Hi, I'd like a new kit for the schools catalogue: a wooden mechanical hand that pupils build as a puzzle and then wear on the right hand. The wearer's own fingers and thumb should each work one wooden digit, with no batteries, and the hand should open by itself when they let go. The fingertips should reach at least 250 mm beyond the wearer's own fingers. Thumb and index should pick up a TV remote of 0.2 kg. Expect pupils to pull with 10 N on any digit, and on all four fingers at once.

It has to suit a class, so a palm 85 mm across and 30 mm thick must go in, and fingers and thumbs up to 18 mm. Finger length should adjust by 15 mm, and it shouldn't slide about on a slimmer palm. It must stay on when the wearer turns the hand over. Keep it under 450 g, and lying at rest under 600 mm long and 230 mm wide so that it fits the display shelf.

Schools build it at ordinary desks, so no glue and no tool beyond a pair of pliers. Whatever wears out or breaks first should be replaceable from a supermarket. Every loose piece must go flat into our standard carton, 360 by 180 mm inside. We plan 5,000 kits a year. Cost matters a lot, because this sits at the cheaper end of the catalogue, but it can't feel flimsy. How it's made, and by whom, is up to you.

## Design

**What the hand has to do**

Two load cases rule the design. One is 10 N on every finger at once, which bends the whole frame. The other is a remote held between thumb and index: 0.2 kg weighs 2 N, and at a friction of 0.3 on two faces the tips must press with 2 / (2 × 0.3) = 3.3 N.

The carton and the ban on glue point to flat sheet. I choose birch plywood, 4 mm throughout. At 6 mm an estimated 380 g would grow to 570 g, over the limit. At 3 mm the frame under the cuff would be a third more stressed, and it is already the place I worry about. Joints are tabs pressed into mortises, and birch toothpicks 2 mm thick, pushed through with pliers and snipped flush. Rubber bands do the opening. A supermarket sells both.

**Links or cords**

A cord along each finger is the simple answer. But the fingertip turns through 140 degrees, and a cord dragged round wooden guides at a friction of 0.3 keeps only 1 / e^(0.3 × 2.44), about half its pull. It also needs knots that a class will tie differently. I use links.

Each finger is a crossed linkage. A bowed link runs from the knuckle pin to the tip's front pin. A straight link crosses it, from a pivot 14 mm behind the knuckle to the tip's heel. Drawing the straight link's upper pin back lifts the finger by 76 to 80 degrees and rolls the tip in.

That pin needs only about 23 mm of stroke, while a curling finger gives roughly twice that. So the ring pulls a tall rear rocker, a coupler ties this to a front rocker, and the front rocker draws a long link. The price is force. For the middle finger, 10 × (65 / 36.5) × (32 / 22) gives 26 N in the long link. It hangs on a toothpick across an 8.3 mm gap. With the load spread over 4 mm, the bending moment is 13 × 4.15 − 13 × 1 = 41 N mm, and 41 / 0.785 mm³ is 52 MPa. Straight-grained birch stands about twice that. A pick with sloping grain may not.

The rockers stand 20.5 mm apart, about as close as the wearer's fingers, and the links fan out so that the tips lie 35 to 39 mm apart. A fanned link runs askew on its rocker pin, hence its 2.9 mm bore. Each rocker turns on a hub of four layers that nearly fills its bay. With sheets sorted to 3.9 to 4.0 mm, 0.5 to 1.0 mm of side play is left.

A curled finger needs a firm stop. To keep that load off the knuckle pin, the straight link's leg lands on a separate block. I estimate 41 to 62 N there, and over a face 2 mm long and 3.9 mm thick that is at most 8 MPa.

**Rings that fit a class**

Each finger ring hangs in a fork on a notched bar. Four notches at 6 mm give 18 mm of adjustment. The bar turns freely in the rocker's head, since the ring has to rise over the cuff as the finger curls, and a small heel keeps it from dropping when idle. The ring bores are 20 mm, and 21 mm for the thumb. The finger rings are 25.5 mm outside on a pitch as small as 20.5 mm, so they overlap and nudge each other aside. Thinner rings would leave too little wood.

**Staying on the arm**

A fixed opening for the largest palm would hang loose on a slim one. The cuff is five layers deep: three ovals, with two pairs of jaws sliding between them. It opens to 97 × 35 mm and closes to 75 mm wide. Rubber bands pull each pair together above and below, so the jaws don't cock. Hooks 18 mm apart would need mini bands of 16 mm, which a supermarket may not have. At 44 mm apart with the jaws closed, they take the digits' 32 mm bands, which stretch to 66 mm when the cuff is fully open.

The hand is nose-heavy. With its centre of mass about 100 mm ahead of the cuff, 3.7 N makes 0.37 N m. The cuff alone, 21 mm deep, would press on the palm with 18 N at each edge. The forearm plate takes this over a longer arm, and a guard of four ribs and two slats hooks over the forearm, so the plate can't lift off when the hand is turned over. At about 72 mm behind the cuff the guard carries 5 N. A remote held about 250 mm ahead of the cuff adds 2 × 0.25 = 0.5 N m, which brings this to 12 N.

**A thumb that starts behind the cuff**

The wearer's thumb stays outside the cuff, yet the wooden thumb stands about 240 mm further forward. The ring therefore swings a beam on an upright shaft, made of two halved blades, and a crank under the plate draws a long rod. At the beam's longest setting, 10 × 69 / (17 × cos 15°) gives 42 N in the rod at the ends of the swing. The rod doesn't lie in the thumb's plane, so a flat yoke carries a clevis square to the thumb's foot. Its pin works in double shear at 42 / (2 × 3.14) = 6.7 MPa, and bends across a 4.4 mm gap at (21 × 2.2 − 21 × 1) / 0.785 = 32 MPa. Thumb and index meet at 27 of the beam's 30 degrees and short of the finger's stop, so neither stop steals the grip.

**The frame under the cuff**

Three backbones join the palm to the knuckle plate. The rockers' pivots lie about 10 mm above the middle of the backbones' section there. With all four rockers upright, 10 N each gives 10 × (54.5 + 65 + 57 + 47.5 + 4 × 10) = 2,640 N mm. Under the cuff the backbones are only 5.9 mm deep, and the middle one has no tab behind it, so it can't help against a pull that lifts the nose. That leaves two: 2 × 4 × 5.9² / 6 = 46 mm³, or 57 MPa if they carried it all. The base plate shares the load, and how much it takes has to be worked out before release. The middle backbone runs deeper under the palm, but the cuff leaves no height for that further back.

**Cutting 180 pieces**

A kit holds 180 plywood pieces in 77 outlines. At 5,000 kits a year, punching would need a die for each outline, and a router would leave round corners in the mortises. Laser cutting needs no tooling and leaves the corners square. The laser I plan on won't pierce small holes in this sheet, so most toothpick holes are drilled in a jig: 1.9 mm to grip, 2.2 mm to run, and 2.6 mm for one askew pin. Closed openings cut with the outline are at least 2.9 mm. Tabs are 0.1 mm longer than their mortises, with chamfered ends, and about half are slit so that they spring.

The cuff goes together first, with its bands on before the middle backbone runs beneath them. The middle two fingers follow, then the outer two, the thumb, the post and the guard. The digits' bands go on last. A broken toothpick is pushed out and replaced, though those shut in between rails or noses need their neighbours off first. For the two that carry the inner fingers' rockers, that means the outer fingers' rocker pins, the arches, the tie plate and the side backbones.

**Against the brief**

- Length: met, 543 mm against 600 mm. Width at rest: met against 230 mm, at 199 mm, or 209 mm with the thumb beam at its longest and its ring folded in.
- Mass: estimated at 380 g, to be weighed.
- Reach: met, about 300 mm beyond the rings' centres with the forks at their shortest, which leaves 50 mm for the fingertips that stand out of the rings.
- Palm and digits: met, 97 × 35 mm for a palm of 85 × 30 mm, and 20 mm for digits of 18 mm.
- Finger adjustment: met, 18 mm where 15 mm is asked. In the innermost notch the fork's cheeks touch the rocker before the heel lands, so the lever rests up to about 12 degrees higher.
- Slimmer palms: met across the palm down to 75 mm. Below that the cuff is loose, and its height of 35 mm doesn't adjust at all, which misses the aim for small and thin hands. For them the kit needs soft pads to line the cuff, in thicknesses to be tried on pupils.
- Carton: met. The longest piece is 275 mm, and the base plate is 231 × 171 mm, in a carton of 360 × 180 mm.
- No glue, pliers only, supermarket spares: met for toothpicks and rubber bands, as the cuff takes the same bands as the digits. Its lower two must be threaded over the middle backbone, through a gap 2.6 mm high for a band of 1.6 mm. A broken plywood piece needs a spare from us. That picks and bands go first isn't shown: the plywood's strength must be worked out against the thicker pins.
- One wooden digit for each of the wearer's: met.
- 10 N on any digit, and on four fingers at once: missed on an open finger's pad, as shown below. The rest is to be tested, above all the long links' pins and the frame under the cuff.
- Picking up 0.2 kg: missed with bare wooden tips. I estimate 3.6 N at the index tip against the 3.3 N needed, before friction in the joints. That friction will eat the small surplus, so both tips must be faced with rubber. At a friction of 0.6 they need only 2 / (2 × 0.6) = 1.7 N. But the tips meet almost end to end, where a band wound round them wouldn't touch the remote. How the rubber stays on the ends is still to be worked out, and the grip then tested.
- Opening by itself, and staying on when turned over: to be tested.
- Not feeling flimsy: not shown. The frame's give under 10 N has to be worked out, and a sample handled with its side play.
- Cost: not costed, and no maker chosen. Cutting, drilling and sorting must be priced before release, and pieces saved if the price is too high for the catalogue.

I accept one more weak spot. Only the index meets the thumb, and the other fingers close beside it round long or wide things.

An open finger is a poor thing to lean on: each newton on its pad puts an estimated 12 to 15 N on the knuckle pin. The instructions must say so, but the brief's 10 N alone makes 120 to 150 N, about five times the load on a long link's pin, and a 2 mm pick would break. Every pin that a finger's bowed and straight links turn on must be thicker, perhaps bamboo skewers, in a size still to be worked out. That takes in the straight link's pivot, which carries at least as much as the knuckle pin. The straight link itself, which the same load bends, must be checked with them.

The model that follows has no thicker pins, no rubber on the tips and no pads in the cuff yet. All of these, and the check of the straight link, must be done before release.

design.py (build123d, millimetres) builds the pieces and their assembly, and ends with product, the parts list, where each made piece names the folder of its shop programs. Its other words: bodies: what moves as one, the first standing still; joins: how the copies of a body hold; joints: a tree, each at 0 in the pose drawn; stops: copies that meet at the end of a range; loops: pins that close a linkage; springs: their two ends; order: each copy with the way it comes from, and how far; show: about six seconds of the product at work; carries: the load of its use; yearly: how many are made in a year; spec: the ratings, loads, sizes and flows of such a product; drives: what moves each axis; tools: tool points with their payload. Part 1 of 2:

FILE: design.py
"""Wearable mechanical right hand: a glueless kit of laser-cut birch plywood, toothpicks and rubber bands.

It lies on its back. x runs toward the little finger, y toward the forearm. Every plywood piece is drawn flat on XY.
"""
from collections import defaultdict, namedtuple
from math import asin, atan2, cos, degrees, dist, hypot, radians, sin, tan

from build123d import *


# ---- Stock and fits
PLY = 4
PLY_LEAST = 3.9  # sheets are sanded and sorted to lie between this and PLY; mortises and bays are drawn for the thickest
PLAY = 0.1  # between neighbouring layers
LAYER = PLY + PLAY
CRANK_LAYER = PLY + 0.3  # the thumb rod's eye rocks a little between the crank's arms
PIN = 2  # birch toothpick; it goes in whole, led by its point, and is snipped flush
TIGHT = 1.9  # hole that grips a toothpick; drilled in a jig, as the laser pierces nothing under 0.7 x the thickness
FREE = 2.2  # hole that turns on a toothpick; drilled as well
SLOT = 2.9  # narrowest closed opening that is cut in this plywood
SLOT_PLAY = (SLOT - PIN) / 2
GRIP = 0.1  # a tab is so much longer than its mortise
LEAD_IN = 0.5  # chamfer on tabs and at the mouths of halving slots
SLIT = 0.4  # splits a tab into two prongs, which spring into the mortise
STOP = 0.02  # what is left between two faces that rest on each other
EYE = 4.5  # radius of link ends and spacers
BAND_THICK, BAND_HIGH, BAND_GAP, THUMB_BAND_GAP = 1, 1.6, 4.4, 6.6

# ---- Base plate
DECK = 21
UNDER = DECK - PLY
PALM_HALF, PALM_FRONT, FOREARM_SIDE = 45, -89.5, 62
FOREARM_EDGE = [(FOREARM_SIDE, 145, 13), (36, 138, 30), (8, 115, 45), (-57, 117, 75), (-112, 80, 8), (-100, 64, 8), (-61, 64, 28), (-PALM_HALF, 31, 30)]
STRIPES, STRIPE_PITCH, STRIPE_WIDE, SHORT_STRIPES = 7, 7.2, 3.4, 4
FLAG_FRONT, CANTON_FRONT, FLAG_REAR = 26.5, 70.5, 112
STAR_COLUMNS, STAR_ROWS, STAR_FIRST, STAR_PITCH = 9, 11, (-21.6, 75), (2.9, 3.5)
STAR = SLOT  # the points of the stars are too fine to cut, so they are round
SCORE_LONG, SCORE_WIDE, SCORE_DEEP, SCORE_WEB = 6, 0.15, 0.3, 1

# ---- Cuff
CUFF_Y, CUFF_Z, CUFF_HALF, CUFF_IN, CUFF_OUT = 8.5, 38.5, 31, 17.5, 28.5
CUFF_LAYER = PLY + 2 * PLAY  # the jaws slide between layers whose distance the mortises fix
CUFF_DEEP = 2.5 * CUFF_LAYER  # half the room that the five layers take
CUFF_SEAT = CUFF_IN + PLY
CUFF_TAB, CUFF_TAB_X = 7, 6.3
CUFF_PIN_X, CUFF_PIN_Z = (19, 23), 25
JAW_STROKE = 11
JAW_CENTRE = CUFF_HALF - JAW_STROKE
JAW_HOOK_X, JAW_HOOK_HIGH, JAW_BAND_Z = 22, 5.5, CUFF_OUT + 1.4  # a like hook and band underneath centre the pull, so that the jaw doesn't cock

# ---- Guard
RIBS, RIB_Y, RIB_PITCH = 4, 37.3, 29
RIB_TAB, RIB_TAB_X, RIB_SLIT = 10, 51, 6.5
RIB_BACK = [(61.5, DECK), (71.5, 43, 52), (62, 76, 46), (41, 94, 44)]
RIB_NOSE, RIB_NOSE_R, RIB_HOLE = (26, 92), 5.5, 3.2
RIB_KNEE, SLAT_ANGLES = (56.5, 70.5), (151, 266.5)
SLAT_WIDE, SLAT_SETBACK, SLAT_TAB, SLAT_HOLE, SLAT_HOLE_PITCH = 37, 2.6, 8, 9, 18

# ---- Palm frame
BAY = 5 * LAYER  # from rail to rail
RAIL_LOW, PIVOT_Z = 12, 16
KEEL_Z, KEEL_FRONT = 4, -112  # the middle backbone runs deeper under the palm, where the rings' pull bends the frame
BAND_WAY = 2.5  # the middle backbone dips by so much under the cuff's lower bands
RAIL_TAB, PALM_TABS, HEEL_TAB = 5, (-14, -44, -74), 24
OUTER_PIVOTS, INNER_PIVOTS = (-123, -163), (-131, -172)  # rear and front rocker
INNER_RAIL_END = -117
ARCH_Y, ARCH_TAB, ARCH_TAB_X = -85.5, 7, 23
ARCH_HOLES = [(8.5, 8.5, 8), (19.5, 9.5, 8), (29.5, 10.5, 6)]
KNUCKLE_TOP, KNUCKLE_REAR, KNUCKLE_ARCH_Y = 24, -191, -238
KNUCKLE_ARCH_TAB, KNUCKLE_ARCH_TABS = 4, (-23, -16, 16, 23)
KNUCKLE_UNDER = KNUCKLE_TOP - PLY
SIDE_TABS, MIDDLE_TABS, INNER_TABS, NOSE_RAIL_TABS = (-200, -216), (-208, -228), (-197,), (-199, -222)
SIDE_TAB_PROUD = 1.5
KNUCKLE_HOLES = [(-32.5, -207, 10), (-13, -213, 7), (29, -209, 9), (-56, -223, 6.5)]
RAIL_FRONT, RAIL_FRONT_LOW = -244, 15
TIE_Y, TIE_WIDE, TIE_TAB = -187, 16, 6  # the tie plate joins the rails from below

# ---- Fingers. Places in a finger's plane are (rearward, up), counted from its knuckle pin.
KNUCKLE_Z = 29
ROOT = (14, 0)  # pivot of the straight link
WRIST, WRIST_REAR = (-1.5, 16.5), (12, 16)  # the two pins in the long link's fork
HEEL = (10.7, -8.2)  # from a fingertip's front pivot to its heel pin
CRANK_SLOPE = ((11, 11.5), (19, 5.8))  # underside of the long link's crank, which rests on the band anchor when the finger is open
LEG_FOOT, LEG_HEAD = 4.3, 4.8  # radii of the straight link at ROOT and WRIST
FOLD = 62  # swing of the straight link, which turns the knuckle by 76 to 80 and the fingertip by 140 degrees
STOP_FACE = (5, 7)  # the stretch of its leg that then lies on the knuckle stop
NOSE_R, NOSE_STEP, NOSE_BACK, NOSE_TOP, NOSE_TAB, NOSE_TABS = 5, 20, 52, 1, 7, (30, 46)
NOSE_PIN = (26, -2)  # ties nose plates, knuckle stop and band anchor together
ANCHOR_HOOK, NOTCH = (30, 2.3), (86.5, 4.4)  # where the band bears
STOP_TAB, STOP_TAB_AT = 5, sum(NOSE_TABS) / 2
LINK_HALF, COUPLER_HALF = 3.8, 3.5
SKEW_BORE = SLOT  # the long links fan out, and run askew to the rockers' pins
FRONT_LEAN, FRONT_LONG, FRONT_DRIVE, FRONT_HEAD, ROCKER_HALF = 30, 32, 22, 5.5, 5
REAR_HEAD = 7.5
FOOT_PIN = (0, 5.5)  # pins a rocker's four layers into one hub behind the rail
REST_REACH, REST_ANGLE = 9.5, -58  # pin in the rear rocker on which the ring lever's heel rests
LIFT = 72  # of a ring lever, so that its ring clears the cuff when the finger curls
LEVER_SWING = {"index": 166, "middle": 173, "ring": 174, "little": 168}  # from its rest right over onto the finger's own links
LEVER_LONG, BAR_HALF, BAR_END, FORK_HALF = 80, 4.8, 57, 5.5
FORK_CATCH, FORK_SLIDE, NOTCHES, NOTCH_PITCH = (30.3, -2.4), (52.5, 0.8), 4, 6
FORK_HEAD, FORK_EYE, KEEPER_PIN_R, KEEPER_PIN_ANGLE, RING_HANG = 9.5, 3, 6.3, 102, 52
RING_REACH, RING_BORE, RING_OUT, RING_STEM = 30, 20, 25.5, 12
SHORT_TIP = ((-14, 10.5), (-21.5, 18), (-29, 25.5))
LONG_TIP = ((-17, 11.5), (-26, 20), (-35, 28.5))
LITTLE_SPAN, INDEX_SPAN, MIDDLE_SPAN = (-56, 23.5), (-57.5, 19.5), (-70, 24.5)
LONG_LINK, SHORT_LINK = 111, 106
RING_FORK_PLAY, RING_FORK_BORE = (1.9, 0.5), 2.6  # the ring finger's long link runs askew to its knuckle

# bay: its middle, in bays; side: where the ring lever lies in it; rocker: length, coupler pin, lean; slope: of the ring lever
Finger = namedtuple("Finger", "bay side pivots yaw link span tip rocker slope")
FINGERS = {
    "index": Finger(-1.5, -1, OUTER_PIVOTS, -7, LONG_LINK, INDEX_SPAN, SHORT_TIP, (54.5, 33.5, 38), 19),
    "middle": Finger(-0.5, 1, INNER_PIVOTS, -2.5, LONG_LINK, MIDDLE_SPAN, LONG_TIP, (65, 36.5, 41), 16.5),
    "ring": Finger(0.5, 1, INNER_PIVOTS, 0, SHORT_LINK, INDEX_SPAN, LONG_TIP, (57, 36.5, 39), 12),
    "little": Finger(1.5, 1, OUTER_PIVOTS, 7, SHORT_LINK, LITTLE_SPAN, SHORT_TIP, (47.5, 33.5, 34), 13.5),
}
LINK_INSET = {"index": -1.15, "middle": 1, "ring": -1.4, "little": -1.15}  # of a long link from the middle of its bay; it slides inward on its pin as it is pulled

# ---- Thumb. Places in its plane are (rearward, height).
THUMB_AT, THUMB_YAW = (-41, -202.5), 16
THUMB_PIVOT, THUMB_GUIDE, THUMB_BUTTON = (2, 32), (21.5, 48.5), (7, 37.5)
THUMB_KNEE, THUMB_LAP = ((17.5, 53.5), (19, 63)), ((19, 73.5), (18, 79))
THUMB_HEEL, THUMB_JOINT, THUMB_TIP_PINS = (20, 97.5), (13, 108), ((9.3, 114.7), (8, 122.4))
THUMB_FOOT, THUMB_FOOT_R = (5, CRANK_LAYER + PLY / 2), 5  # level with the rod's eye
THUMB_HUMP, THUMB_TAB, THUMB_TABS, THUMB_TOE, THUMB_HOOK = 7.5, 5, (-4.5, 8), -7.5, (15, 29)

# ---- Thumb post, beam and rod
POST_AT, POST_ANGLE, POST_HALF = (-77.5, 76), 38, 13
POST_TAB, POST_TAB_V, POST_BACK_V, POST_BACK_TAB, POST_BACK_TABS = 8, 12, 16.7, 7, (29, 53)
POST_HOLE, POST_HOLE_PITCH = 7.5, 10
BEAM_Z, BEAM_ANGLE = 64, 213
SWING, HANGER_SWIVEL = 30, (-243, 5)
CAP_Z, CAP_R, CAP_TAB, CAP_TAB_V = BEAM_Z + 3 * LAYER + PLAY, 17, 5, 11.5
BLADE_HALF, BLADE_TOP, BLADE_FOOT, SHAFT_BORE, BLADE_ANGLE = 10, 6, 7, 15, 78  # the shaft is two halved blades
HUB_R = 10.5
HUB_PIN_R, JOURNAL, CAP_BORE = 7, 7.4, 8.7  # the upper blade runs in the cap, under the button
BEAM_HALF, BEAM_END, BEAM_REACH, BEAM_CATCH, BEAM_SLIDE, BEAM_NOTCHES, BEAM_PITCH = 5, 46.5, 58, (20, 2.6), (36, 0), 3, 5.5
HANGER_EYE, HANGER_R, HANGER_BORE, HANGER_PIN_ANGLE = (18.8, -7), 9.5, 4.6, 48
THUMB_RING_REACH, THUMB_RING_OUT, THUMB_RING_HANG, THUMB_RING_WINDOW = 36, 29, 38, 7
CRANK_R, CRANK_ANGLE = 17, -15  # the thumb ends its swing just past the index tip
ROD_TAB, ROD_TAB_AT, ROD_HOOK = 8, 14, (66, 16.5)
ROD_SEAT = CRANK_LAYER + PLY  # top of the rod's eye and yoke
# A flat yoke turns the rod's pull into the thumb's plane, and carries a clevis round its foot; places are counted from the foot's pin
YOKE_FRONT, YOKE_HALF, YOKE_ROD_AT = 7, 9.2, 28
CLEVIS_HALF, CLEVIS_TAB, CLEVIS_TAB_AT, CLEVIS_END = PLY + 2 * PLAY, 7, 14, 20

Boss = namedtuple("Boss", "x y r")  # a circle that a contour runs round; a hollow if r is negative


def polar(r, angle, about=(0, 0)):
    return about[0] + r * cos(radians(angle)), about[1] + r * sin(radians(angle))


def bearing(a, b):
    return degrees(atan2(b[1] - a[1], b[0] - a[0]))


def plus(a, b):
    return a[0] + b[0], a[1] + b[1]


def turned(point, angle, about=(0, 0)):
    return polar(dist(about, point), bearing(about, point) + angle, about)


def contour(*nodes):
    """A face of lines and tangent arcs, counter-clockwise through corners (x, y), rounded corners (x, y, radius) and bosses."""
    rings = [n if isinstance(n, Boss) else Boss(n[0], n[1], 0) for n in nodes]
    ways = [bearing(a, b) - degrees(asin((b.r - a.r) / dist(a[:2], b[:2]))) for a, b in zip(rings, rings[1:] + rings[:1])]
    bends = []
    for k, (node, ring) in enumerate(zip(nodes, rings)):
        turn = (ways[k] - ways[k - 1]) % 360
        if not isinstance(node, Boss) and len(node) == 3:
            r = node[2] if turn < 180 else -node[2]
            ring = Boss(*polar(r, ways[k - 1] + 90, polar(-r * tan(radians(turn / 2)), ways[k - 1], node)), r)
        turn -= 360 * (ring.r < 0)
        bends.append([polar(ring.r, ways[k - 1] - 90 + turn * part, ring) for part in (0, 0.5, 1)])
    edges = []
    for bend, following in zip(bends, bends[1:] + bends[:1]):
        if dist(bend[0], bend[2]) > 1e-6:
            edges.append(Edge.make_three_point_arc(*bend))
        edges.append(Edge.make_line(bend[2], following[0]))
    return Face(Wire(edges))


def holes(diameter, *places):
    with Locations(*places):
        Circle(diameter / 2, mode=Mode.SUBTRACT)


def slot(a, b, width):
    with Locations(((a[0] + b[0]) / 2, (a[1] + b[1]) / 2)):
        SlotCenterToCenter(dist(a, b), width, rotation=bearing(a, b), mode=Mode.SUBTRACT)


def window(x0, x1, y0, y1, mode=Mode.SUBTRACT):
    with Locations(((x0 + x1) / 2, (y0 + y1) / 2)):
        Rectangle(abs(x1 - x0), abs(y1 - y0), mode=mode)


def mortises(length, angle, *places):
    with Locations(*places):
        Rectangle(length - GRIP, PLY, rotation=angle, mode=Mode.SUBTRACT)


def tab(length, root, way, high=PLY, slit=0):
    """A chamfered tab that stands out from the point root, at the angle way; slit is the depth of its spring slit."""
    half = length / 2
    with Locations(Location(root, way - 90)):
        add(contour((-half, -LEAD_IN), (half, -LEAD_IN), (half, high - LEAD_IN), (half - LEAD_IN, high), (LEAD_IN - half, high), (-half, high - LEAD_IN)))
        if slit:
            add(contour((-SLIT / 2, high - slit), (SLIT / 2, high - slit), (SLIT / 2, high), (-SLIT / 2, high)), mode=Mode.SUBTRACT)


def tabs(length, root, tip, *along, slit=0):
    for x in along:
        tab(length, (x, root), 90 if tip > root else -90, abs(tip - root), slit)


def halving(x, floor, mouth):
    """A slot for a plate that crosses this one."""
    window(x - PLY / 2, x + PLY / 2, floor, mouth)
    with Locations((x - PLY / 2, mouth), (x + PLY / 2, mouth)):
        RegularPolygon(LEAD_IN, 4, mode=Mode.SUBTRACT)


def cross(half, angle):
    for turn in (0, 90):
        Rectangle(2 * half - GRIP, PLY, rotation=angle + turn, mode=Mode.SUBTRACT)


def catches(first, pitch, count, edge):
    """Notches in a bar's edge, each of which grips the fork's catch pin behind a chamfered tooth."""
    for k in range(count):
        seat = (first[0] + k * pitch, first[1])
        slot(seat, (seat[0], 2 * edge - seat[1]), TIGHT)
        with Locations((seat[0] + TIGHT / 2, edge)):
            Rectangle(2, 2, rotation=45, mode=Mode.SUBTRACT)


# ---- Where the digits lie
Layout = namedtuple("Layout", "plane link_plane drive lever_x bay_x")


def upright(x, y, z, yaw=0):
    """The frame of an upright layer: X rearward, Y up, Z toward the little finger."""
    return Location(Plane((x, y, z), x_dir=(*polar(1, 90 + yaw), 0), z_dir=(*polar(1, yaw), 0)))


def point(frame, place, offset=0):
    return tuple((frame * Pos(*place, offset)).position)


def layout(name):
    f = FINGERS[name]
    bay_x = f.bay * BAY
    drive = (bay_x - f.side * LINK_INSET[name], *polar(FRONT_DRIVE, 90 + FRONT_LEAN, (f.pivots[1], PIVOT_Z)))
    link_yaw, shift = f.yaw, 0
    if name == "ring":
        shift = RING_FORK_PLAY[0]
        link_yaw = degrees(asin((BAY - LAYER + shift - drive[0]) / f.link))
    link_plane = upright(*polar(f.link + WRIST[0], link_yaw - 90, drive), KNUCKLE_Z, link_yaw)
    plane = link_plane
    if name == "ring":
        plane = upright(BAY - LAYER, point(link_plane, WRIST, -LAYER - shift)[1] - WRIST[0], KNUCKLE_Z)
    return Layout(plane, link_plane, drive, bay_x + f.side * LAYER / 2, bay_x)


LAYOUT = {name: layout(name) for name in FINGERS}
REST_PIN = polar(REST_REACH, REST_ANGLE)
DRIVE_Z = PIVOT_Z + FRONT_DRIVE * cos(radians(FRONT_LEAN)) - KNUCKLE_Z
NOSE_RAIL_Y = LAYOUT["ring"].plane.position.Y
THUMB = upright(*THUMB_AT, 0, THUMB_YAW) * Pos(0, 0, -PLY / 2)  # the middle of its innermost layer
THUMB_BRACE_PIN = polar(2 * PLY, bearing(THUMB_KNEE[0], THUMB_PIVOT), THUMB_KNEE[0])
POST = Pos(*POST_AT) * Rot(0, 0, POST_ANGLE)
ROD_FRONT = point(THUMB, THUMB_FOOT, -3 * LAYER)
ROD_REAR = (*polar(CRANK_R, CRANK_ANGLE, POST_AT), ROD_SEAT - PLY / 2)
ROD_LONG = dist(ROD_FRONT[:2], ROD_REAR[:2])
ROD = upright(*ROD_FRONT[:2], 0, bearing(ROD_FRONT, ROD_REAR) - 90)
ROD_SKEW = bearing(ROD_FRONT, ROD_REAR) - 90 - THUMB_YAW
BEAM_SKEW = POST_ANGLE + 180 - BEAM_ANGLE
POST_FRONT = (BEAM_HALF + STOP) / cos(radians(BEAM_SKEW)) + (POST_HALF + PLY / 2) * tan(radians(BEAM_SKEW))  # the beam rests on this edge
POST_TABS = [point(POST, (side * POST_HALF, POST_TAB_V))[:2] for side in (-1, 1)]
HUB_PINS = [polar(HUB_PIN_R, BLADE_ANGLE + 45 + 180 * k) for k in range(2)]
KEEPER_PINS = [polar(KEEPER_PIN_R, side * KEEPER_PIN_ANGLE) for side in (-1, 1)]
HANGER_ARM = (HANGER_R + HANGER_BORE) / 2
HANGER_PINS = [polar(HANGER_ARM, 90 + side * (90 - HANGER_PIN_ANGLE)) for side in (-1, 1)]
CRANK_PINS = [polar(HUB_PIN_R, BLADE_ANGLE - CRANK_ANGLE + 45 + 90 * k) for k in range(3)]


def coupler_ends(f):
    return polar(f.rocker[1], 90 + f.rocker[2], (f.pivots[0], PIVOT_Z)), polar(FRONT_LONG, 90 + FRONT_LEAN, (f.pivots[1], PIVOT_Z))


# ---- Base plate, cuff and guard
def oval_mortises(y):
    return [(side * CUFF_TAB_X, y + k * CUFF_LAYER) for side in (-1, 1) for k in (-2, 0, 2)]


def jaw_notches(y):
    for side in (-1, 1):
        for row in (y - CUFF_LAYER, y + CUFF_LAYER):
            window(side * (JAW_CENTRE - 2 * PLAY), side * CUFF_HALF, row - PLY / 2 - 2 * PLAY, row + PLY / 2 + 2 * PLAY)
    mortises(CUFF_TAB, 0, *oval_mortises(y))


# tab, angle and places of the mortises for the palm frame
PALM_MORTISES = [(RAIL_TAB, 90, [*[(k * 2 * BAY, y) for k in (-1, 0, 1) for y in PALM_TABS], (-2 * BAY, HEEL_TAB), (2 * BAY, HEEL_TAB)]),
                 (ARCH_TAB, 0, [(-ARCH_TAB_X, ARCH_Y), (ARCH_TAB_X, ARCH_Y)])]
# middle and angle of each scored line
SCORES = [(polar(end * (length / 2 + SCORE_WEB), angle, at), angle + 90) for length, angle, places in (*PALM_MORTISES, (CUFF_TAB, 0, oval_mortises(CUFF_Y))) for at in places for end in (-1, 1)]


def make_base_plate():
    front, rear = CUFF_Y - CUFF_DEEP, CUFF_Y + CUFF_DEEP
    with BuildPart() as part:
        with BuildSketch():
            add(contour((-PALM_HALF, PALM_FRONT, 2), (PALM_HALF, PALM_FRONT, 2), (PALM_HALF, front), (CUFF_HALF, front), (CUFF_HALF, rear), (FOREARM_SIDE, rear, 6),
                        *FOREARM_EDGE, (-PALM_HALF, rear), (-CUFF_HALF, rear), (-CUFF_HALF, front), (-PALM_HALF, front)))
            jaw_notches(CUFF_Y)
            for length, angle, places in PALM_MORTISES:
                mortises(length, angle, *places)
            mortises(RIB_TAB, 0, *[(RIB_TAB_X, RIB_Y + k * RIB_PITCH) for k in range(RIBS)])
            mortises(POST_TAB, POST_ANGLE + 90, *POST_TABS)
            holes(SHAFT_BORE, POST_AT)
            for k in range(STRIPES):
                x = (k - (STRIPES - 1) / 2) * STRIPE_PITCH
                window(x - STRIPE_WIDE / 2, x + STRIPE_WIDE / 2, FLAG_FRONT, CANTON_FRONT if k < SHORT_STRIPES else FLAG_REAR)
            holes(STAR, *[plus(STAR_FIRST, (i * STAR_PITCH[0], j * STAR_PITCH[1])) for i in range(STAR_COLUMNS) for j in range(i % 2, STAR_ROWS, 2)])
        extrude(amount=PLY)
        with BuildSketch(Plane.XY.offset(PLY)):
            with Locations(*[Location(at, angle) for at, angle in SCORES]):
                Rectangle(SCORE_LONG, SCORE_WIDE)
        extrude(amount=-SCORE_DEEP, mode=Mode.SUBTRACT)
    return part.part


def make_cuff_oval():
    with BuildPart() as part:
        with BuildSketch():
            SlotCenterToCenter(2 * CUFF_HALF, 2 * CUFF_OUT)
            SlotCenterToCenter(2 * CUFF_HALF, 2 * CUFF_IN, mode=Mode.SUBTRACT)
            Rectangle(2 * (CUFF_HALF + PLAY), 2 * CUFF_SEAT, mode=Mode.SUBTRACT)
            for up in (-1, 1):
                tabs(CUFF_TAB, up * CUFF_SEAT, up * CUFF_IN, -CUFF_TAB_X, CUFF_TAB_X, slit=PLY)
            holes(TIGHT, *[(side * x, up * CUFF_PIN_Z) for x in CUFF_PIN_X for side in (-1, 1) for up in (-1, 1)])
        extrude(amount=PLY)
    return part.part


def make_cuff_jaw():
    top, lip = CUFF_OUT + JAW_HOOK_HIGH, CUFF_OUT + 2.8
    upper = [(JAW_HOOK_X, CUFF_OUT), (JAW_HOOK_X, lip), (JAW_HOOK_X + 3, lip), (JAW_HOOK_X + 3, top, 1), (JAW_HOOK_X - PLY, top, 1), (JAW_HOOK_X - PLY, CUFF_OUT), (1, CUFF_OUT)]
    lower = [(x, -z, *r) for x, z, *r in reversed(upper)]
    with BuildPart() as part:
        with BuildSketch():
            add(contour(*lower, Boss(JAW_CENTRE, 0, CUFF_OUT), *upper))
            holes(2 * CUFF_IN, (JAW_CENTRE, 0))
            window(0, JAW_CENTRE, -CUFF_SEAT - 2 * PLAY, CUFF_SEAT + 2 * PLAY)
            for z in (-CUFF_PIN_Z, CUFF_PIN_Z):  # guide slots
                slot((CUFF_PIN_X[0] - JAW_STROKE + SLOT_PLAY, z), (CUFF_PIN_X[1] - SLOT_PLAY, z), SLOT)
        extrude(amount=PLY)
    return part.part


def make_cuff_grid():
    with BuildPart() as part:
        with BuildSketch():
            Rectangle(2 * CUFF_HALF, 2 * CUFF_DEEP + PLY)
            jaw_notches(0)
        extrude(amount=PLY)
    return part.part


def slat_seat(k, along, inward=0):
    """A point on the ribs' seat for the upper (0) or the lower (1) slat."""
    return polar(inward, SLAT_ANGLES[k] + (90, -90)[k], polar(along, SLAT_ANGLES[k], RIB_KNEE))


def make_guard_rib():
    end = SLAT_SETBACK + SLAT_WIDE + PLAY
    with BuildPart() as part:
        with BuildSketch():
            add(contour((41.5, DECK), *RIB_BACK, Boss(*RIB_NOSE, RIB_NOSE_R), slat_seat(0, end, 1), slat_seat(0, end), RIB_KNEE, slat_seat(1, end), slat_seat(1, end, PLY)))
            tabs(RIB_TAB, DECK, UNDER, RIB_TAB_X, slit=RIB_SLIT)
            for k, angle in enumerate(SLAT_ANGLES):
                tab(SLAT_TAB, slat_seat(k, SLAT_SETBACK + SLAT_WIDE / 2), angle + (90, -90)[k], slit=PLY)
            holes(RIB_HOLE, RIB_NOSE)
        extrude(amount=PLY)
    return part.part


def make_guard_slat():
    with BuildPart() as part:
        with BuildSketch():
            RectangleRounded(SLAT_WIDE, (RIBS - 1) * RIB_PITCH + 2.25 * PLY, 2)
            mortises(SLAT_TAB, 0, *[(0, (k - (RIBS - 1) / 2) * RIB_PITCH) for k in range(RIBS)])
            with GridLocations(SLAT_HOLE_PITCH, RIB_PITCH, 2, RIBS - 1):
                Circle(SLAT_HOLE / 2, mode=Mode.SUBTRACT)
        extrude(amount=PLY)
    return part.part


# ---- Palm frame
def backbone(pivots, palm_tabs, knuckle_tabs, belly, dip=0, proud=0):
    front, rear, floor = CUFF_Y - CUFF_DEEP, CUFF_Y + CUFF_DEEP, CUFF_Z - CUFF_OUT - PLAY - dip
    with BuildPart() as part:
        with BuildSketch():
            add(contour((RAIL_FRONT, RAIL_FRONT_LOW, 2), (KNUCKLE_ARCH_Y + 6, RAIL_FRONT_LOW), (TIE_Y - TIE_WIDE / 2, RAIL_LOW), *belly, (24, KEEL_Z - dip, 12), (31, 12, 4),
                        (31, UNDER), (rear, UNDER), (rear, floor), (front, floor), (front, UNDER), (PALM_FRONT - PLAY, UNDER), (PALM_FRONT - PLAY, DECK),
                        (-178, DECK, 20), (KNUCKLE_REAR + PLAY, KNUCKLE_TOP), (KNUCKLE_REAR + PLAY, KNUCKLE_UNDER), (RAIL_FRONT, KNUCKLE_UNDER)))
            tabs(RAIL_TAB, UNDER, DECK, *palm_tabs, slit=PLY)
            tabs(RAIL_TAB, KNUCKLE_UNDER, KNUCKLE_TOP + proud, *knuckle_tabs, slit=PLY + proud)
            tabs(TIE_TAB, RAIL_LOW, RAIL_LOW - PLY, TIE_Y, slit=PLY)
            holes(TIGHT, *[(y, PIVOT_Z) for y in pivots])
        extrude(amount=PLY)
    return part.part


def make_side_backbone():
    return backbone(OUTER_PIVOTS, (*PALM_TABS, HEEL_TAB), SIDE_TABS, ((-11, RAIL_LOW), (-6, KEEL_Z, 9)), proud=SIDE_TAB_PROUD)


def make_middle_backbone():
    return backbone(INNER_PIVOTS, PALM_TABS, MIDDLE_TABS, ((KEEL_FRONT, RAIL_LOW, 20), (PALM_FRONT - PLY, KEEL_Z, 10), (-24, KEEL_Z, 30), (-10, KEEL_Z - BAND_WAY, 30)), dip=BAND_WAY)


def make_inner_rail():
    front = INNER_TABS[0] - RAIL_TAB
    with BuildPart() as part:
        with BuildSketch():
            add(contour((front, RAIL_LOW, 2), Boss(INNER_RAIL_END, PIVOT_Z, PIVOT_Z - RAIL_LOW), (KNUCKLE_REAR + PLAY, DECK), (KNUCKLE_REAR + PLAY, KNUCKLE_UNDER), (front, KNUCKLE_UNDER)))
            tabs(RAIL_TAB, KNUCKLE_UNDER, KNUCKLE_TOP, *INNER_TABS, slit=PLY)
            tabs(TIE_TAB, RAIL_LOW, RAIL_LOW - PLY, TIE_Y, slit=PLY)
            holes(TIGHT, *[(y, PIVOT_Z) for y in OUTER_PIVOTS + INNER_PIVOTS])
        extrude(amount=PLY)
    return part.part


def make_nose_rail():
    """The rail between ring and little finger, which runs on over the knuckle plate as the ring finger's nose."""
    y, z = NOSE_RAIL_Y, KNUCKLE_Z
    with BuildPart() as part:
        with BuildSketch():
            add(contour(Boss(y, z, NOSE_R), (KNUCKLE_REAR + PLAY, KNUCKLE_TOP), (KNUCKLE_REAR + PLAY, RAIL_LOW, 3), Boss(INNER_RAIL_END, PIVOT_Z, PIVOT_Z - RAIL_LOW), (-168, DECK, 8),
                        (-183, z + NOSE_TOP, 10), (y + NOSE_STEP + 3, z + NOSE_TOP), (y + NOSE_STEP, z + NOSE_R, 2)))
            tabs(NOSE_TAB, KNUCKLE_TOP, KNUCKLE_UNDER, y + NOSE_TABS[0], *NOSE_RAIL_TABS)
            holes(TIGHT, (y, z), plus((y, z), ROOT), plus((y, z), NOSE_PIN), *[(at, PIVOT_Z) for at in OUTER_PIVOTS + INNER_PIVOTS])
        extrude(amount=PLY)
    return part.part


def make_palm_arch():
    with BuildPart() as part:
        with BuildSketch():
            add(contour((-17, 0, 50), (17, 0, 50), (PALM_HALF + 0.5, 9, 4), (PALM_HALF + 0.5, UNDER), (-PALM_HALF - 0.5, UNDER), (-PALM_HALF - 0.5, 9, 4)))
            tabs(ARCH_TAB, UNDER, DECK, -ARCH_TAB_X, ARCH_TAB_X, slit=PLY)
            for x, low in ((-2 * BAY, RAIL_LOW), (0, KEEL_Z), (2 * BAY, RAIL_LOW)):
                halving(x, low, UNDER)
            for x, z, diameter in ARCH_HOLES:
                holes(diameter, (-x, z), (x, z))
        extrude(amount=PLY)
    return part.part


def make_knuckle_arch():
    with BuildPart() as part:
        with BuildSketch():  # its belly is the front foot
            add(contour((-22, 0, 30), (22, 0, 30), (49, 13, 3), (49, KNUCKLE_UNDER), (-49, KNUCKLE_UNDER), (-49, 13, 3)))
            for x in (-2 * BAY, 0, 2 * BAY):
                halving(x, RAIL_FRONT_LOW, KNUCKLE_UNDER)
            tabs(KNUCKLE_ARCH_TAB, KNUCKLE_UNDER, KNUCKLE_TOP, *KNUCKLE_ARCH_TABS)
            for x, z, diameter in ARCH_HOLES[:2]:
                holes(diameter, (-x, z), (x, z))
        extrude(amount=PLY)
    return part.part


def make_tie_plate():
    with BuildPart() as part:
        with BuildSketch():
            RectangleRounded(2 * PALM_HALF + 1, TIE_WIDE, 4)
            mortises(TIE_TAB, 90, *[(k * BAY, 0) for k in (-2, -1, 0, 2)])
        extrude(amount=PLY)
    return part.part


def make_knuckle_plate():
    lobe = [(*point(THUMB, (u, 0), -k * LAYER)[:2], *r) for u, k, *r in ((14, 2.4), (-0.3, 2.4), (-0.3, 3.8), (14, 3.8), (14, 6.5, 3), (-24, 6.4, 30))]  # slit for the thumb's foot
    with BuildPart() as part:
        with BuildSketch():
            add(contour((-55, -264, 7), (-10, -273, 150), (53, -262, 7), (46, KNUCKLE_REAR, 5), (-48, KNUCKLE_REAR), *lobe))
            mortises(RAIL_TAB, 90, *[(side * 2 * BAY, y) for side in (-1, 1) for y in SIDE_TABS], *[(0, y) for y in MIDDLE_TABS], *[(-BAY, y) for y in INNER_TABS])
            mortises(NOSE_TAB, 90, *[(BAY, y) for y in (NOSE_RAIL_Y + NOSE_TABS[0], *NOSE_RAIL_TABS)])
            for name, f in FINGERS.items():
                mortises(NOSE_TAB, 90 + f.yaw, *[point(LAYOUT[name].plane, (u, 0), k * LAYER)[:2] for u in NOSE_TABS for k in ((-2,) if name == "ring" else (-2, 1))])
                mortises(STOP_TAB, 90 + f.yaw, point(LAYOUT[name].plane, (STOP_TAB_AT, 0), -LAYER)[:2])
            mortises(THUMB_TAB, 90 + THUMB_YAW, *[point(THUMB, (THUMB_TABS[i], 0), -k * LAYER)[:2] for i, k in ((0, 2), (0, 5), (1, 5))])
            mortises(KNUCKLE_ARCH_TAB, 0, *[(x, KNUCKLE_ARCH_Y) for x in KNUCKLE_ARCH_TABS])
            for x, y, diameter in KNUCKLE_HOLES:
                holes(diameter, (x, y))
        extrude(amount=PLY)
    return part.part


# ---- Fingers
def disc(radius, bore):
    with BuildPart() as part:
        with BuildSketch():
            Circle(radius)
            holes(bore, (0, 0))
        extrude(amount=PLY)
    return part.part


def strap(a, b, radius, bore, *pins):
    with BuildPart() as part:
        with BuildSketch():
            add(contour(Boss(*a, radius), Boss(*b, radius)))
            holes(bore, a, b, *pins)
        extrude(amount=PLY)
    return part.part


def make_spacer():
    return disc(EYE, SLOT)  # only a washer, so its bore is cut with its outline


def make_button():
    return disc(EYE + 0.3, TIGHT)


def make_nose_plate():
    with BuildPart() as part:
        with BuildSketch():
            add(contour(Boss(0, 0, NOSE_R), (NOSE_BACK + 3, -NOSE_R), (NOSE_BACK, NOSE_TOP, 2), (NOSE_STEP + 3, NOSE_TOP), (NOSE_STEP, NOSE_R, 2)))
            tabs(NOSE_TAB, -NOSE_R, -NOSE_R - PLY, *NOSE_TABS)
            holes(TIGHT, (0, 0), ROOT, NOSE_PIN)
        extrude(amount=PLY)
    return part.part


def make_band_anchor():
    """The spacer behind the bowed link: its head bears the straight link's pin, the open finger's long link rests on its crest, and its tail holds the band."""
    (u, z), slope = ANCHOR_HOOK, bearing(*CRANK_SLOPE)
    crest = [polar(along, slope, polar(STOP, slope - 90, CRANK_SLOPE[0])) for along in (6.5, 2)]
    with BuildPart() as part:
        with BuildSketch():  # crest, tail and hook
            add(contour(Boss(*ROOT, EYE), (NOSE_STEP + 1, -NOSE_R), (u + 8, -NOSE_R), (u + 5, z + 2.4, 1),
                        (u - 0.8, z + 2.4), (u + 0.7, z - 2.1), (u - 2, z - 2.1), (NOSE_STEP, 3, 4), *crest, (10.5, 8, 1)))
            holes(TIGHT, ROOT, NOSE_PIN)
        extrude(amount=PLY)
    return part.part


def make_knuckle_stop():
    """Takes the straight link's leg at full curl, which spares the knuckle pin. Its top stays under the long link, which has side play."""
    leg = bearing(ROOT, WRIST) - degrees(asin((LEG_HEAD - LEG_FOOT) / dist(ROOT, WRIST))) - FOLD
    low, high = [polar(along, leg, polar(LEG_FOOT + STOP, leg - 90, ROOT)) for along in STOP_FACE]
    back = ANCHOR_HOOK[0] - BAND_THICK - 0.5
    with BuildPart() as part:
        with BuildSketch():
            add(contour((NOSE_STEP, -NOSE_R), (NOSE_BACK, -NOSE_R), (NOSE_BACK, NOSE_TOP, 3), (back, NOSE_TOP), (back, high[1], 3.5), high, low))
            tabs(STOP_TAB, -NOSE_R, -NOSE_R - PLY, STOP_TAB_AT)
            holes(TIGHT, NOSE_PIN)
        extrude(amount=PLY)
    return part.part


def bowed_link(span):
    length, slope = hypot(*span), bearing((0, 0), span)
    along = lambda s, up, *r: (*turned((s, -up), slope), *r)
    with BuildPart() as part:
        with BuildSketch():
            add(contour(Boss(*span, 4), along(length - 11, -1.8, 10), Boss(0, 0, EYE), along(9, 3.5, 8), along(0.6 * length, 9.6, 60)))
            holes(FREE, (0, 0), span)
        extrude(amount=PLY)
    return part.part


def straight_link(span, fork_bore=FREE):
    heel = plus(span, HEEL)
    with BuildPart() as part:
        with BuildSketch():  # the leg down to ROOT
            add(contour(Boss(*heel, 4.2), (WRIST[0] - 0.5, WRIST[1] - 6, 4), Boss(*ROOT, LEG_FOOT), Boss(*WRIST, LEG_HEAD), (heel[0] + 1, heel[1] + 8.5, 9)))
            holes(FREE, heel, ROOT)
            holes(fork_bore, WRIST)
        extrude(amount=PLY)
    return part.part


def make_little_bowed_link():
    return bowed_link(LITTLE_SPAN)


def make_bowed_link():
    return bowed_link(INDEX_SPAN)


def make_middle_bowed_link():
    return bowed_link(MIDDLE_SPAN)


def make_little_straight_link():
    return straight_link(LITTLE_SPAN)


def make_index_straight_link():
    return straight_link(INDEX_SPAN)


def make_ring_straight_link():
    return straight_link(INDEX_SPAN, RING_FORK_BORE)


def make_middle_straight_link():
    return straight_link(MIDDLE_SPAN)


def fingertip(pins, core):
    """A fingertip's layer about its front pivot. A core layer ends short of the pivots, where the links enter."""
    slope = bearing(pins[2], pins[0])
    with BuildPart() as part:
        with BuildSketch():
            add(contour(Boss(*pins[2], 4.3), (*polar(5.5, slope - 90, pins[0]), 12), Boss(*HEEL, 5.3), (*polar(5.3, slope + 90, pins[0]), 60)))
            if core:
                with Locations(Location(polar(5, slope, pins[0]), slope)):
                    Rectangle(50, 40, align=(Align.MIN, Align.CENTER), mode=Mode.SUBTRACT)
            holes(TIGHT, *pins, *([] if core else [(0, 0), HEEL]))
        extrude(amount=PLY)
    return part.part


def make_short_tip_cheek():
    return fingertip(SHORT_TIP, False)


def make_short_tip_core():
    return fingertip(SHORT_TIP, True)


def make_long_tip_cheek():
    return fingertip(LONG_TIP, False)


def make_long_tip_core():
    return fingertip(LONG_TIP, True)


def long_link(length):
    end, (upper, lower) = (WRIST[0] + length, DRIVE_Z), CRANK_SLOPE
    u, z = NOTCH
    with BuildPart() as part:
        with BuildSketch():
            add(contour(Boss(*WRIST, EYE), (*upper, 4), (*lower, 10), Boss(*end, LINK_HALF), (*plus(lower, (4, 2 * LINK_HALF)), 10), (WRIST_REAR[0] + 2.5, WRIST_REAR[1] + EYE, 6)))
            add(contour((u + 1.5, z - 4.2), (u + 4, z - 4.2), (u + 3, z + 1.3), (u - 0.4, z + 1.3)), mode=Mode.SUBTRACT)
            holes(TIGHT, WRIST, WRIST_REAR)
            holes(SKEW_BORE, end)
        extrude(amount=PLY)
    return part.part


def make_long_link():
    return long_link(LONG_LINK)


def make_shorter_link():
    return long_link(SHORT_LINK)


def make_link_cheek():
    return strap(WRIST, WRIST_REAR, EYE, TIGHT)


def make_front_rocker():
    with BuildPart() as part:
        with BuildSketch():
            add(contour(Boss(0, 0, ROCKER_HALF), Boss(0, FRONT_LONG, FRONT_HEAD), (-4.2, FRONT_LONG - 5, 0.5)))
            holes(FREE, (0, 0))
            holes(TIGHT, FOOT_PIN, (0, FRONT_DRIVE), (0, FRONT_LONG))
        extrude(amount=PLY)
    return part.part


def make_rocker_foot():
    with BuildPart() as part:
        with BuildSketch():
            add(contour(Boss(0, 0, EYE), Boss(*FOOT_PIN, 3.5)))
            holes(FREE, (0, 0))
            holes(TIGHT, FOOT_PIN)
        extrude(amount=PLY)
    return part.part


def make_head_spacer():
    with BuildPart() as part:
        with BuildSketch():
            Circle(FRONT_HEAD)
            window(-FRONT_HEAD, FRONT_HEAD, -FRONT_HEAD, -4.3)  # clears the long link
            holes(TIGHT, (0, 0))
        extrude(amount=PLY)
    return part.part


def coupler(name):
    length = dist(*coupler_ends(FINGERS[name]))
    with BuildPart() as part:
        with BuildSketch():
            add(contour(Boss(0, 0, COUPLER_HALF), Boss(length, 0, COUPLER_HALF)))
            Circle(FRONT_HEAD)
            window(-FRONT_HEAD, FRONT_HEAD, -FRONT_HEAD, -COUPLER_HALF)
            holes(FREE, (0, 0), (length, 0))
        extrude(amount=PLY)
    return part.part


def rest_pin(f):
    """Where the ring lever's rest pin lies in the rear rocker."""
    length, _, lean = f.rocker
    return plus((0, length), turned(REST_PIN, f.slope - lean))


def rear_rocker(name):
    length, coupler_pin, _ = FINGERS[name].rocker
    with BuildPart() as part:
        with BuildSketch():
            add(contour(Boss(0, 0, ROCKER_HALF), Boss(0, length, REAR_HEAD), (-5, length - 6.5, 0.5)))
            holes(FREE, (0, 0))
            holes(TIGHT, FOOT_PIN, (0, coupler_pin), rest_pin(FINGERS[name]), (0, length))
        extrude(amount=PLY)
    return part.part


def make_index_coupler():
    return coupler("index")


def make_middle_coupler():
    return coupler("middle")


def make_ring_coupler():
    return coupler("ring")


def make_little_coupler():
    return coupler("little")


def make_index_rocker():
    return rear_rocker("index")


def make_middle_rocker():
    return rear_rocker("middle")


def make_ring_rocker():
    return rear_rocker("ring")


def make_little_rocker():
    return rear_rocker("little")


def make_notched_bar():
    travel = (NOTCHES - 1) * NOTCH_PITCH
    heel = [polar(along, REST_ANGLE, polar(PIN / 2 + STOP, REST_ANGLE + 90)) for along in (0, REST_REACH + 1.5)]
    with BuildPart() as part:
        with BuildSketch():
            add(contour((0, -BAR_HALF), (BAR_END, -BAR_HALF, 2), (BAR_END, BAR_HALF, 2), (0, BAR_HALF)))
            Circle(REAR_HEAD)
            add(contour(*heel, (REST_REACH + 1.5, -BAR_HALF), (REST_REACH, 0)))  # the lever lifts freely off this heel
            holes(FREE, (0, 0))
            slot(plus(FORK_SLIDE, (-travel, 0)), (BAR_END, FORK_SLIDE[1]), FREE)  # guide for the fork's second pin
            catches(FORK_CATCH, -NOTCH_PITCH, NOTCHES, -BAR_HALF)
        extrude(amount=PLY)
    return part.part


def make_fork_cheek():
    head, jaw = (LEVER_LONG, 0), PLY / 2 + STOP
    with BuildPart() as part:
        with BuildSketch():
            add(contour(Boss(FORK_CATCH[0] + 1, 0, FORK_HALF), (LEVER_LONG, -FORK_HALF), (LEVER_LONG, FORK_HALF)))
            with Locations(head):
                Circle(FORK_HEAD)
            mouth = [polar(jaw, side * (RING_HANG + 90), polar(reach, side * RING_HANG, head)) for side, reach in ((-1, 0), (-1, 25), (1, 25), (1, 0))]
            add(contour(*mouth), mode=Mode.SUBTRACT)
            holes(2 * FORK_EYE, head)
            holes(TIGHT, FORK_CATCH, FORK_SLIDE, *[plus(head, p) for p in KEEPER_PINS])
        extrude(amount=PLY)
    return part.part


def make_ring_keeper():
    with BuildPart() as part:
        with BuildSketch():  # a C that is threaded through the ring's stem
            Circle(FORK_HEAD)
            add(contour((0, 0), polar(20, 135), polar(20, 225)), mode=Mode.SUBTRACT)
            window(-FORK_HEAD, 0, -2.3, 2.3)
            holes(2 * FORK_EYE, (0, 0))
            holes(TIGHT, *KEEPER_PINS)
        extrude(amount=PLY)
    return part.part


def make_finger_ring():
    half = RING_STEM / 2
    with BuildPart() as part:
        with BuildSketch():
            add(contour((-PLY / 2, -half), (FORK_HEAD + 1, -half, 20), Boss(RING_REACH, 0, RING_OUT / 2), (FORK_HEAD + 1, half, 20), (-PLY / 2, half)))
            window(PLY / 2, FORK_HEAD + 0.4, -PLY / 2 - 2 * PLAY, PLY / 2 + 2 * PLAY)
            holes(RING_BORE, (RING_REACH, 0))
            holes(FREE, (RING_REACH - RING_OUT / 2 - 0.5, 0))
        extrude(amount=PLY)
    return part.part


# ---- Thumb
def make_inner_bracket():
    with BuildPart() as part:
        with BuildSketch():
            add(contour((THUMB_TOE, KNUCKLE_TOP), (14, KNUCKLE_TOP), Boss(*THUMB_GUIDE, EYE), (12, 41.5, 6), Boss(*THUMB_PIVOT, THUMB_HUMP)))
            tabs(THUMB_TAB, KNUCKLE_TOP, KNUCKLE_UNDER, THUMB_TABS[0])
            holes(TIGHT, THUMB_PIVOT, THUMB_GUIDE, THUMB_BUTTON)
        extrude(amount=PLY)
    return part.part


def make_outer_bracket():
    u, z = THUMB_HOOK
    with BuildPart() as part:
        with BuildSketch():  # the band's hook
            add(contour((THUMB_TOE, KNUCKLE_TOP), (u + 5, KNUCKLE_TOP, 2), (u + 3.5, z + 3, 1), (u - 1, z + 3), (u + 0.8, z - 2.4), (u - 5, z - 2.4), Boss(*THUMB_PIVOT, THUMB_HUMP)))
            tabs(THUMB_TAB, KNUCKLE_TOP, KNUCKLE_UNDER, *THUMB_TABS)
            holes(TIGHT, THUMB_PIVOT)
        extrude(amount=PLY)
    return part.part


def make_thumb_strut():
    return strap(THUMB_PIVOT, THUMB_GUIDE, 5, TIGHT, THUMB_BUTTON)


def make_thumb_brace():
    with BuildPart() as part:
        with BuildSketch():
            add(contour(Boss(*THUMB_PIVOT, EYE), Boss(*THUMB_KNEE[0], EYE), Boss(*THUMB_KNEE[1], EYE), (15.8, 58.5, 1.5), (13, 55, 3)))
            holes(FREE, THUMB_PIVOT)
            holes(TIGHT, *THUMB_KNEE, THUMB_BRACE_PIN)
        extrude(amount=PLY)
    return part.part


def make_thumb_lever():
    with BuildPart() as part:
        with BuildSketch():  # the foot
            add(contour(Boss(*THUMB_FOOT, THUMB_FOOT_R), (22, 51, 20), Boss(*THUMB_KNEE[1], EYE), (13.2, 52, 20), (8.5, 37, 3), Boss(*THUMB_PIVOT, EYE), (5, 26, 2)))
            holes(FREE, THUMB_PIVOT, THUMB_FOOT)
            holes(TIGHT, *THUMB_KNEE)
        extrude(amount=PLY)
    return part.part


def make_thumb_cheek():
    with BuildPart() as part:
        with BuildSketch():
            add(contour((3.5, 37), (9, 36), (22.5, 50, 14), (24.5, 72, 30), Boss(*THUMB_LAP[1], 4.8), (11.5, 60, 60)))
            holes(2 * THUMB_HUMP + 1, THUMB_PIVOT)
            holes(TIGHT, THUMB_BRACE_PIN, *THUMB_KNEE, *THUMB_LAP)
        extrude(amount=PLY)
    return part.part


def make_thumb_spacer():
    return strap(*THUMB_LAP, EYE, TIGHT)


def make_thumb_link():
    with BuildPart() as part:
        with BuildSketch():
            add(contour(Boss(*THUMB_LAP[0], EYE), Boss(*THUMB_HEEL, 4.2), (11.5, 104, 3), (9.5, 94, 12)))
            holes(TIGHT, *THUMB_LAP)
            holes(FREE, THUMB_HEEL)
        extrude(amount=PLY)
    return part.part


def make_thumb_bow():
    with BuildPart() as part:
        with BuildSketch():
            add(contour(Boss(*THUMB_GUIDE, EYE), (23, 89, 12), (17.8, 96, 3), Boss(*THUMB_JOINT, 3.6), (8.5, 72, 60), (13, 51, 6)))
            holes(FREE, THUMB_GUIDE, THUMB_JOINT)
        extrude(amount=PLY)
    return part.part


def thumb_tip(pins, relief=()):
    with BuildPart() as part:
        with BuildSketch():
            add(contour(Boss(*THUMB_HEEL, 4.6), (17.5, 112, 30), Boss(*THUMB_TIP_PINS[1], 4.4), (2.5, 110, 18)))
            if relief:
                add(contour(*relief), mode=Mode.SUBTRACT)
            holes(TIGHT, *THUMB_TIP_PINS, *pins)
        extrude(amount=PLY)
    return part.part


def make_thumb_tip_cheek():
    return thumb_tip((THUMB_HEEL, THUMB_JOINT))


def make_thumb_tip_core():
    return thumb_tip((), ((0, 90), (30, 90), (30, 116), (13, 112.5), (8, 110), (0, 112)))  # room for the links


# ---- Thumb post, beam, crank and rod
def make_post_side():
    front, high = POST_FRONT, CAP_Z + PLY / 2
    with BuildPart() as part:
        with BuildSketch():
            add(contour((front, DECK), (20, DECK), (22.5, 45, 120), (21, 74, 30), (9, 88.5, 3), (4, 88.5, 2), (-5.5, 84, 3), (-5.5, high), (front, high)))
            mortises(CAP_TAB, 0, (CAP_TAB_V, CAP_Z))
            tabs(POST_TAB, DECK, 2 * CRANK_LAYER - LEAD_IN, POST_TAB_V)  # runs on under the post's foot as the crank's stop
            mortises(POST_BACK_TAB, 90, *[(POST_BACK_V, z) for z in POST_BACK_TABS])
        extrude(amount=PLY)
    return part.part

def make_post_back():
    half, top = POST_HALF - PLY / 2, DECK + 4 * POST_HOLE_PITCH
    with BuildPart() as part:
        with BuildSketch():
            window(-half, half, DECK, top, Mode.ADD)
            for z in POST_BACK_TABS:
                tab(POST_BACK_TAB, (half, z), 0)
                tab(POST_BACK_TAB, (-half, z), 180)
            holes(POST_HOLE, *[(0, DECK + k * POST_HOLE_PITCH) for k in range(5)])
        extrude(amount=PLY)
    return part.part


def make_post_cap():
    with BuildPart() as part:
        with BuildSketch():
            Circle(CAP_R)
            for side in (-1, 1):
                window(side * (POST_HALF - PLY / 2), side * CAP_R, POST_FRONT, CAP_R)
            window(-CAP_R, CAP_R, CAP_TAB_V + CAP_TAB / 2, CAP_R)
            for side in (-1, 1):
                tab(CAP_TAB, (side * (POST_HALF - PLY / 2), CAP_TAB_V), 90 - 90 * side)
            holes(CAP_BORE, (0, 0))
        extrude(amount=PLY)
    return part.part


def make_post_foot():
    with BuildPart() as part:
        with BuildSketch():  # doubles the base plate under the post, and lengthens the shaft's bearing
            add(contour((-12, -11.5, 6), (12, -11.5, 6), (19, 8, 6), (19, 22, 2), (-19, 22, 2), (-19, 8, 6)))
            holes(SHAFT_BORE, (0, 0))
            mortises(POST_TAB, 90, (-POST_HALF, POST_TAB_V), (POST_HALF, POST_TAB_V))
        extrude(amount=PLY)
    return part.part


def blade(upper):
    """One of the two halved blades of the upright shaft. The upper one ends in the journal, which grips the button's pin in a notch."""
    low, high = DECK + STOP, BEAM_Z - PLY / 2
    top = high + LAYER + PLY
    with BuildPart() as part:
        with BuildSketch():
            window(-BLADE_HALF, BLADE_HALF, low, high, Mode.ADD)
            tabs(2 * BLADE_TOP, high, top, 0)
            tabs(2 * BLADE_FOOT, low, 0, 0)
            halving(0, (low + high) / 2, 0 if upper else top)
            if upper:
                tabs(JOURNAL, top, CAP_Z + PLY / 2, 0)
                window(-TIGHT / 2, TIGHT / 2, top + PLAY, CAP_Z + PLY / 2)
        extrude(amount=PLY)
    return part.part


def make_upper_blade():
    return blade(True)


def make_lower_blade():
    return blade(False)


def make_beam():
    with BuildPart() as part:
        with BuildSketch():
            add(contour((0, -BEAM_HALF), (BEAM_SLIDE[0], -BEAM_HALF), Boss(BEAM_END, 0, 4), (BEAM_SLIDE[0], BEAM_HALF), (0, BEAM_HALF)))
            Circle(HUB_R)
            cross(BLADE_TOP, BLADE_ANGLE - BEAM_ANGLE)
            holes(TIGHT, *[turned(p, -BEAM_ANGLE) for p in HUB_PINS])
            slot(BEAM_SLIDE, (BEAM_REACH, 0), FREE)  # guide for the cheeks' second pin
            catches(BEAM_CATCH, BEAM_PITCH, BEAM_NOTCHES, BEAM_HALF)
        extrude(amount=PLY)
    return part.part


def make_hub_disc():
    with BuildPart() as part:
        with BuildSketch():
            Circle(HUB_R - 0.5)
            mortises(JOURNAL, BLADE_ANGLE + 90, (0, 0))
            holes(TIGHT, *HUB_PINS)
        extrude(amount=PLY)
    return part.part


def make_beam_cheek():
    with BuildPart() as part:
        with BuildSketch():
            add(contour((16.5, -3, 3), (36, -6.5, 60), Boss(BEAM_REACH, 0, 5), (16.5, 5.5, 3)))
            holes(TIGHT, BEAM_CATCH, BEAM_SLIDE, (BEAM_REACH, 0))
        extrude(amount=PLY)
    return part.part


def make_ring_hanger():
    x, y = HANGER_EYE
    with BuildPart() as part:
        with BuildSketch():
            add(contour(Boss(0, 0, EYE), Boss(x, y, HANGER_R), (*polar(HANGER_R + 1, 135, HANGER_EYE), 1)))
            holes(2 * HANGER_BORE, HANGER_EYE)
            window(x - 2.2, x + 2.2, y, y + HANGER_R)
            holes(FREE, (0, 0))
            holes(TIGHT, *[plus(HANGER_EYE, p) for p in HANGER_PINS])
        extrude(amount=PLY)
    return part.part


def make_hanger_keeper():
    with BuildPart() as part:
        with BuildSketch():
            SlotArc(Edge.make_circle(HANGER_ARM, start_angle=HANGER_PIN_ANGLE, end_angle=180 - HANGER_PIN_ANGLE), 5.6)
            holes(TIGHT, *HANGER_PINS)
        extrude(amount=PLY)
    return part.part


def make_thumb_ring():
    half, top, neck = THUMB_RING_WINDOW / 2 + 3, -THUMB_RING_WINDOW / 2 - PLY, THUMB_RING_REACH - THUMB_RING_OUT / 2 + 0.5
    with BuildPart() as part:
        with BuildSketch():
            add(contour((top, -half, 1), (neck, -half, 3), Boss(THUMB_RING_REACH, 0, THUMB_RING_OUT / 2), (neck, half, 3), (top, half, 1)))
            Rectangle(THUMB_RING_WINDOW, THUMB_RING_WINDOW, mode=Mode.SUBTRACT)
            holes(RING_BORE + 1, (THUMB_RING_REACH, 0))
        extrude(amount=PLY)
    return part.part


def crank(arm):
    face = POST_TAB_V - POST_TAB / 2 - STOP
    shoulder = [turned((x, face), POST_ANGLE - CRANK_ANGLE - SWING) for x in (POST_HALF + PLY, 0)]  # meets the post side's tab at full swing
    with BuildPart() as part:
        with BuildSketch():
            Circle(HUB_R)
            if arm:
                add(contour(Boss(0, 0, 7), Boss(CRANK_R, 0, EYE), (*shoulder[0], 1.5), shoulder[1]))
                holes(TIGHT, (CRANK_R, 0))
            cross(BLADE_FOOT, BLADE_ANGLE - CRANK_ANGLE)
            holes(TIGHT, *CRANK_PINS)
        extrude(amount=PLY)
    return part.part


def make_crank_arm():
    return crank(True)


def make_crank_disc():
    return crank(False)


def make_rod_eye():
    with BuildPart() as part:
        with BuildSketch():
            add(contour(Boss(0, 0, EYE), Boss(-ROD_TAB_AT - 3, 0, 5.5)))
            holes(FREE, (0, 0))
            mortises(ROD_TAB, 0, (-ROD_TAB_AT, 0))
        extrude(amount=PLY)
    return part.part


def make_rod_yoke():
    with BuildPart() as part:
        with BuildSketch():
            add(contour((YOKE_FRONT, -YOKE_HALF, 2), Boss(*polar(YOKE_ROD_AT + 3, ROD_SKEW), 5.5), (CLEVIS_END + 2, YOKE_HALF, 4), (YOKE_FRONT, YOKE_HALF, 2)))
            mortises(CLEVIS_TAB, 0, (CLEVIS_TAB_AT, -CLEVIS_HALF), (CLEVIS_TAB_AT, CLEVIS_HALF))
            mortises(ROD_TAB, ROD_SKEW, polar(YOKE_ROD_AT, ROD_SKEW))
        extrude(amount=PLY)
    return part.part


def make_clevis_cheek():
    eye, heel, top = (0, THUMB_FOOT[1]), YOKE_FRONT - 0.5, ROD_SEAT + 5
    with BuildPart() as part:
        with BuildSketch():
            add(contour(Boss(*eye, EYE), (heel, CRANK_LAYER, 1), (heel, ROD_SEAT), (CLEVIS_END, ROD_SEAT), (CLEVIS_END, top, 2), (EYE, top, 8)))
            tabs(CLEVIS_TAB, ROD_SEAT, CRANK_LAYER, CLEVIS_TAB_AT)
            holes(TIGHT, eye)
        extrude(amount=PLY)
    return part.part


def make_thumb_rod():
    u, z = ROD_HOOK
    start, end, top = YOKE_ROD_AT - ROD_TAB / 2 - 1, ROD_LONG - ROD_TAB_AT + ROD_TAB / 2 + 1, ROD_SEAT + 6
    with BuildPart() as part:
        with BuildSketch():
            add(contour((start, ROD_SEAT), (start + 15, ROD_SEAT), (start + 21, 6.5, 10), (end - 19, 4.5), (end - 19, ROD_SEAT), (end, ROD_SEAT), (end, top, 2),
                        (u + 2, z - 3), (u - 0.7, z - 2.3), (u + 1, z + 2.8), (u - 3, z + 2.8, 1), (u - 6, z - 3), (38, 16, 30), (start, top, 2)))
            tabs(ROD_TAB, ROD_SEAT, CRANK_LAYER, YOKE_ROD_AT, ROD_LONG - ROD_TAB_AT)
        extrude(amount=PLY)
    return part.part


# ---- Bought pieces
def make_toothpick(length):
    with BuildPart() as part:
        Cylinder(PIN / 2, length, align=(Align.CENTER, Align.CENTER, Align.MIN))
    return part.part


def make_band(length, gap=BAND_GAP):
    """A rubber band as it lies stretched between two hooks, along X from 0."""
    with BuildPart() as part:
        with BuildSketch():
            with Locations((length / 2, 0)):
                RectangleRounded(length + 2 * BAND_THICK, gap + 2 * BAND_THICK, BAND_THICK + 0.2)
                RectangleRounded(length, gap, 0.2, mode=Mode.SUBTRACT)
        extrude(amount=BAND_HIGH / 2, both=True)
    return part.part


# ---- The kit, put together: each copy's place, its body, what it is pressed into, and its step of assembly
PLACES, BODIES, JOINS, JOINTS, LOOPS, STOPS, SPRINGS, ORDER = defaultdict(list), defaultdict(list), [], [], [], [], [], []
X, Y, Z = (1, 0, 0), (0, 1, 0), (0, 0, 1)
DOWN = (0, 0, -1)


def add_copy(piece, place, body, into=()):
    PLACES[piece].append(place)
    name = f"{piece}-{len(PLACES[piece])}"
    BODIES[body].append(name)
    JOINS.extend([name, other, "press"] for other in into)
    return name


def lay(piece, frame, body, offset=0, at=(0, 0), angle=0, into=()):
    """A plywood piece, with its middle so far off the frame's XY plane."""
    return add_copy(piece, frame * Pos(*at, offset - PLY / 2) * Rot(0, 0, angle), body, into)


def pin(frame, body, at, first, last, *into):
    """A toothpick through the layers whose middles lie at first and last, snipped flush."""
    return add_copy(f"Toothpick {round(abs(last - first) + PLY, 1):g}".replace(".", "_"), frame * Pos(*at, min(first, last) - PLY / 2), body, into)


def band(piece, start, end):
    way = Vector(end[1]) - Vector(start[1])
    name = add_copy(piece, Location(Plane(start[1], x_dir=way, z_dir=way.cross(Vector(Z)).cross(way))), start[0])
    SPRINGS.append({"copy": name, "from": start, "to": end})
    return name
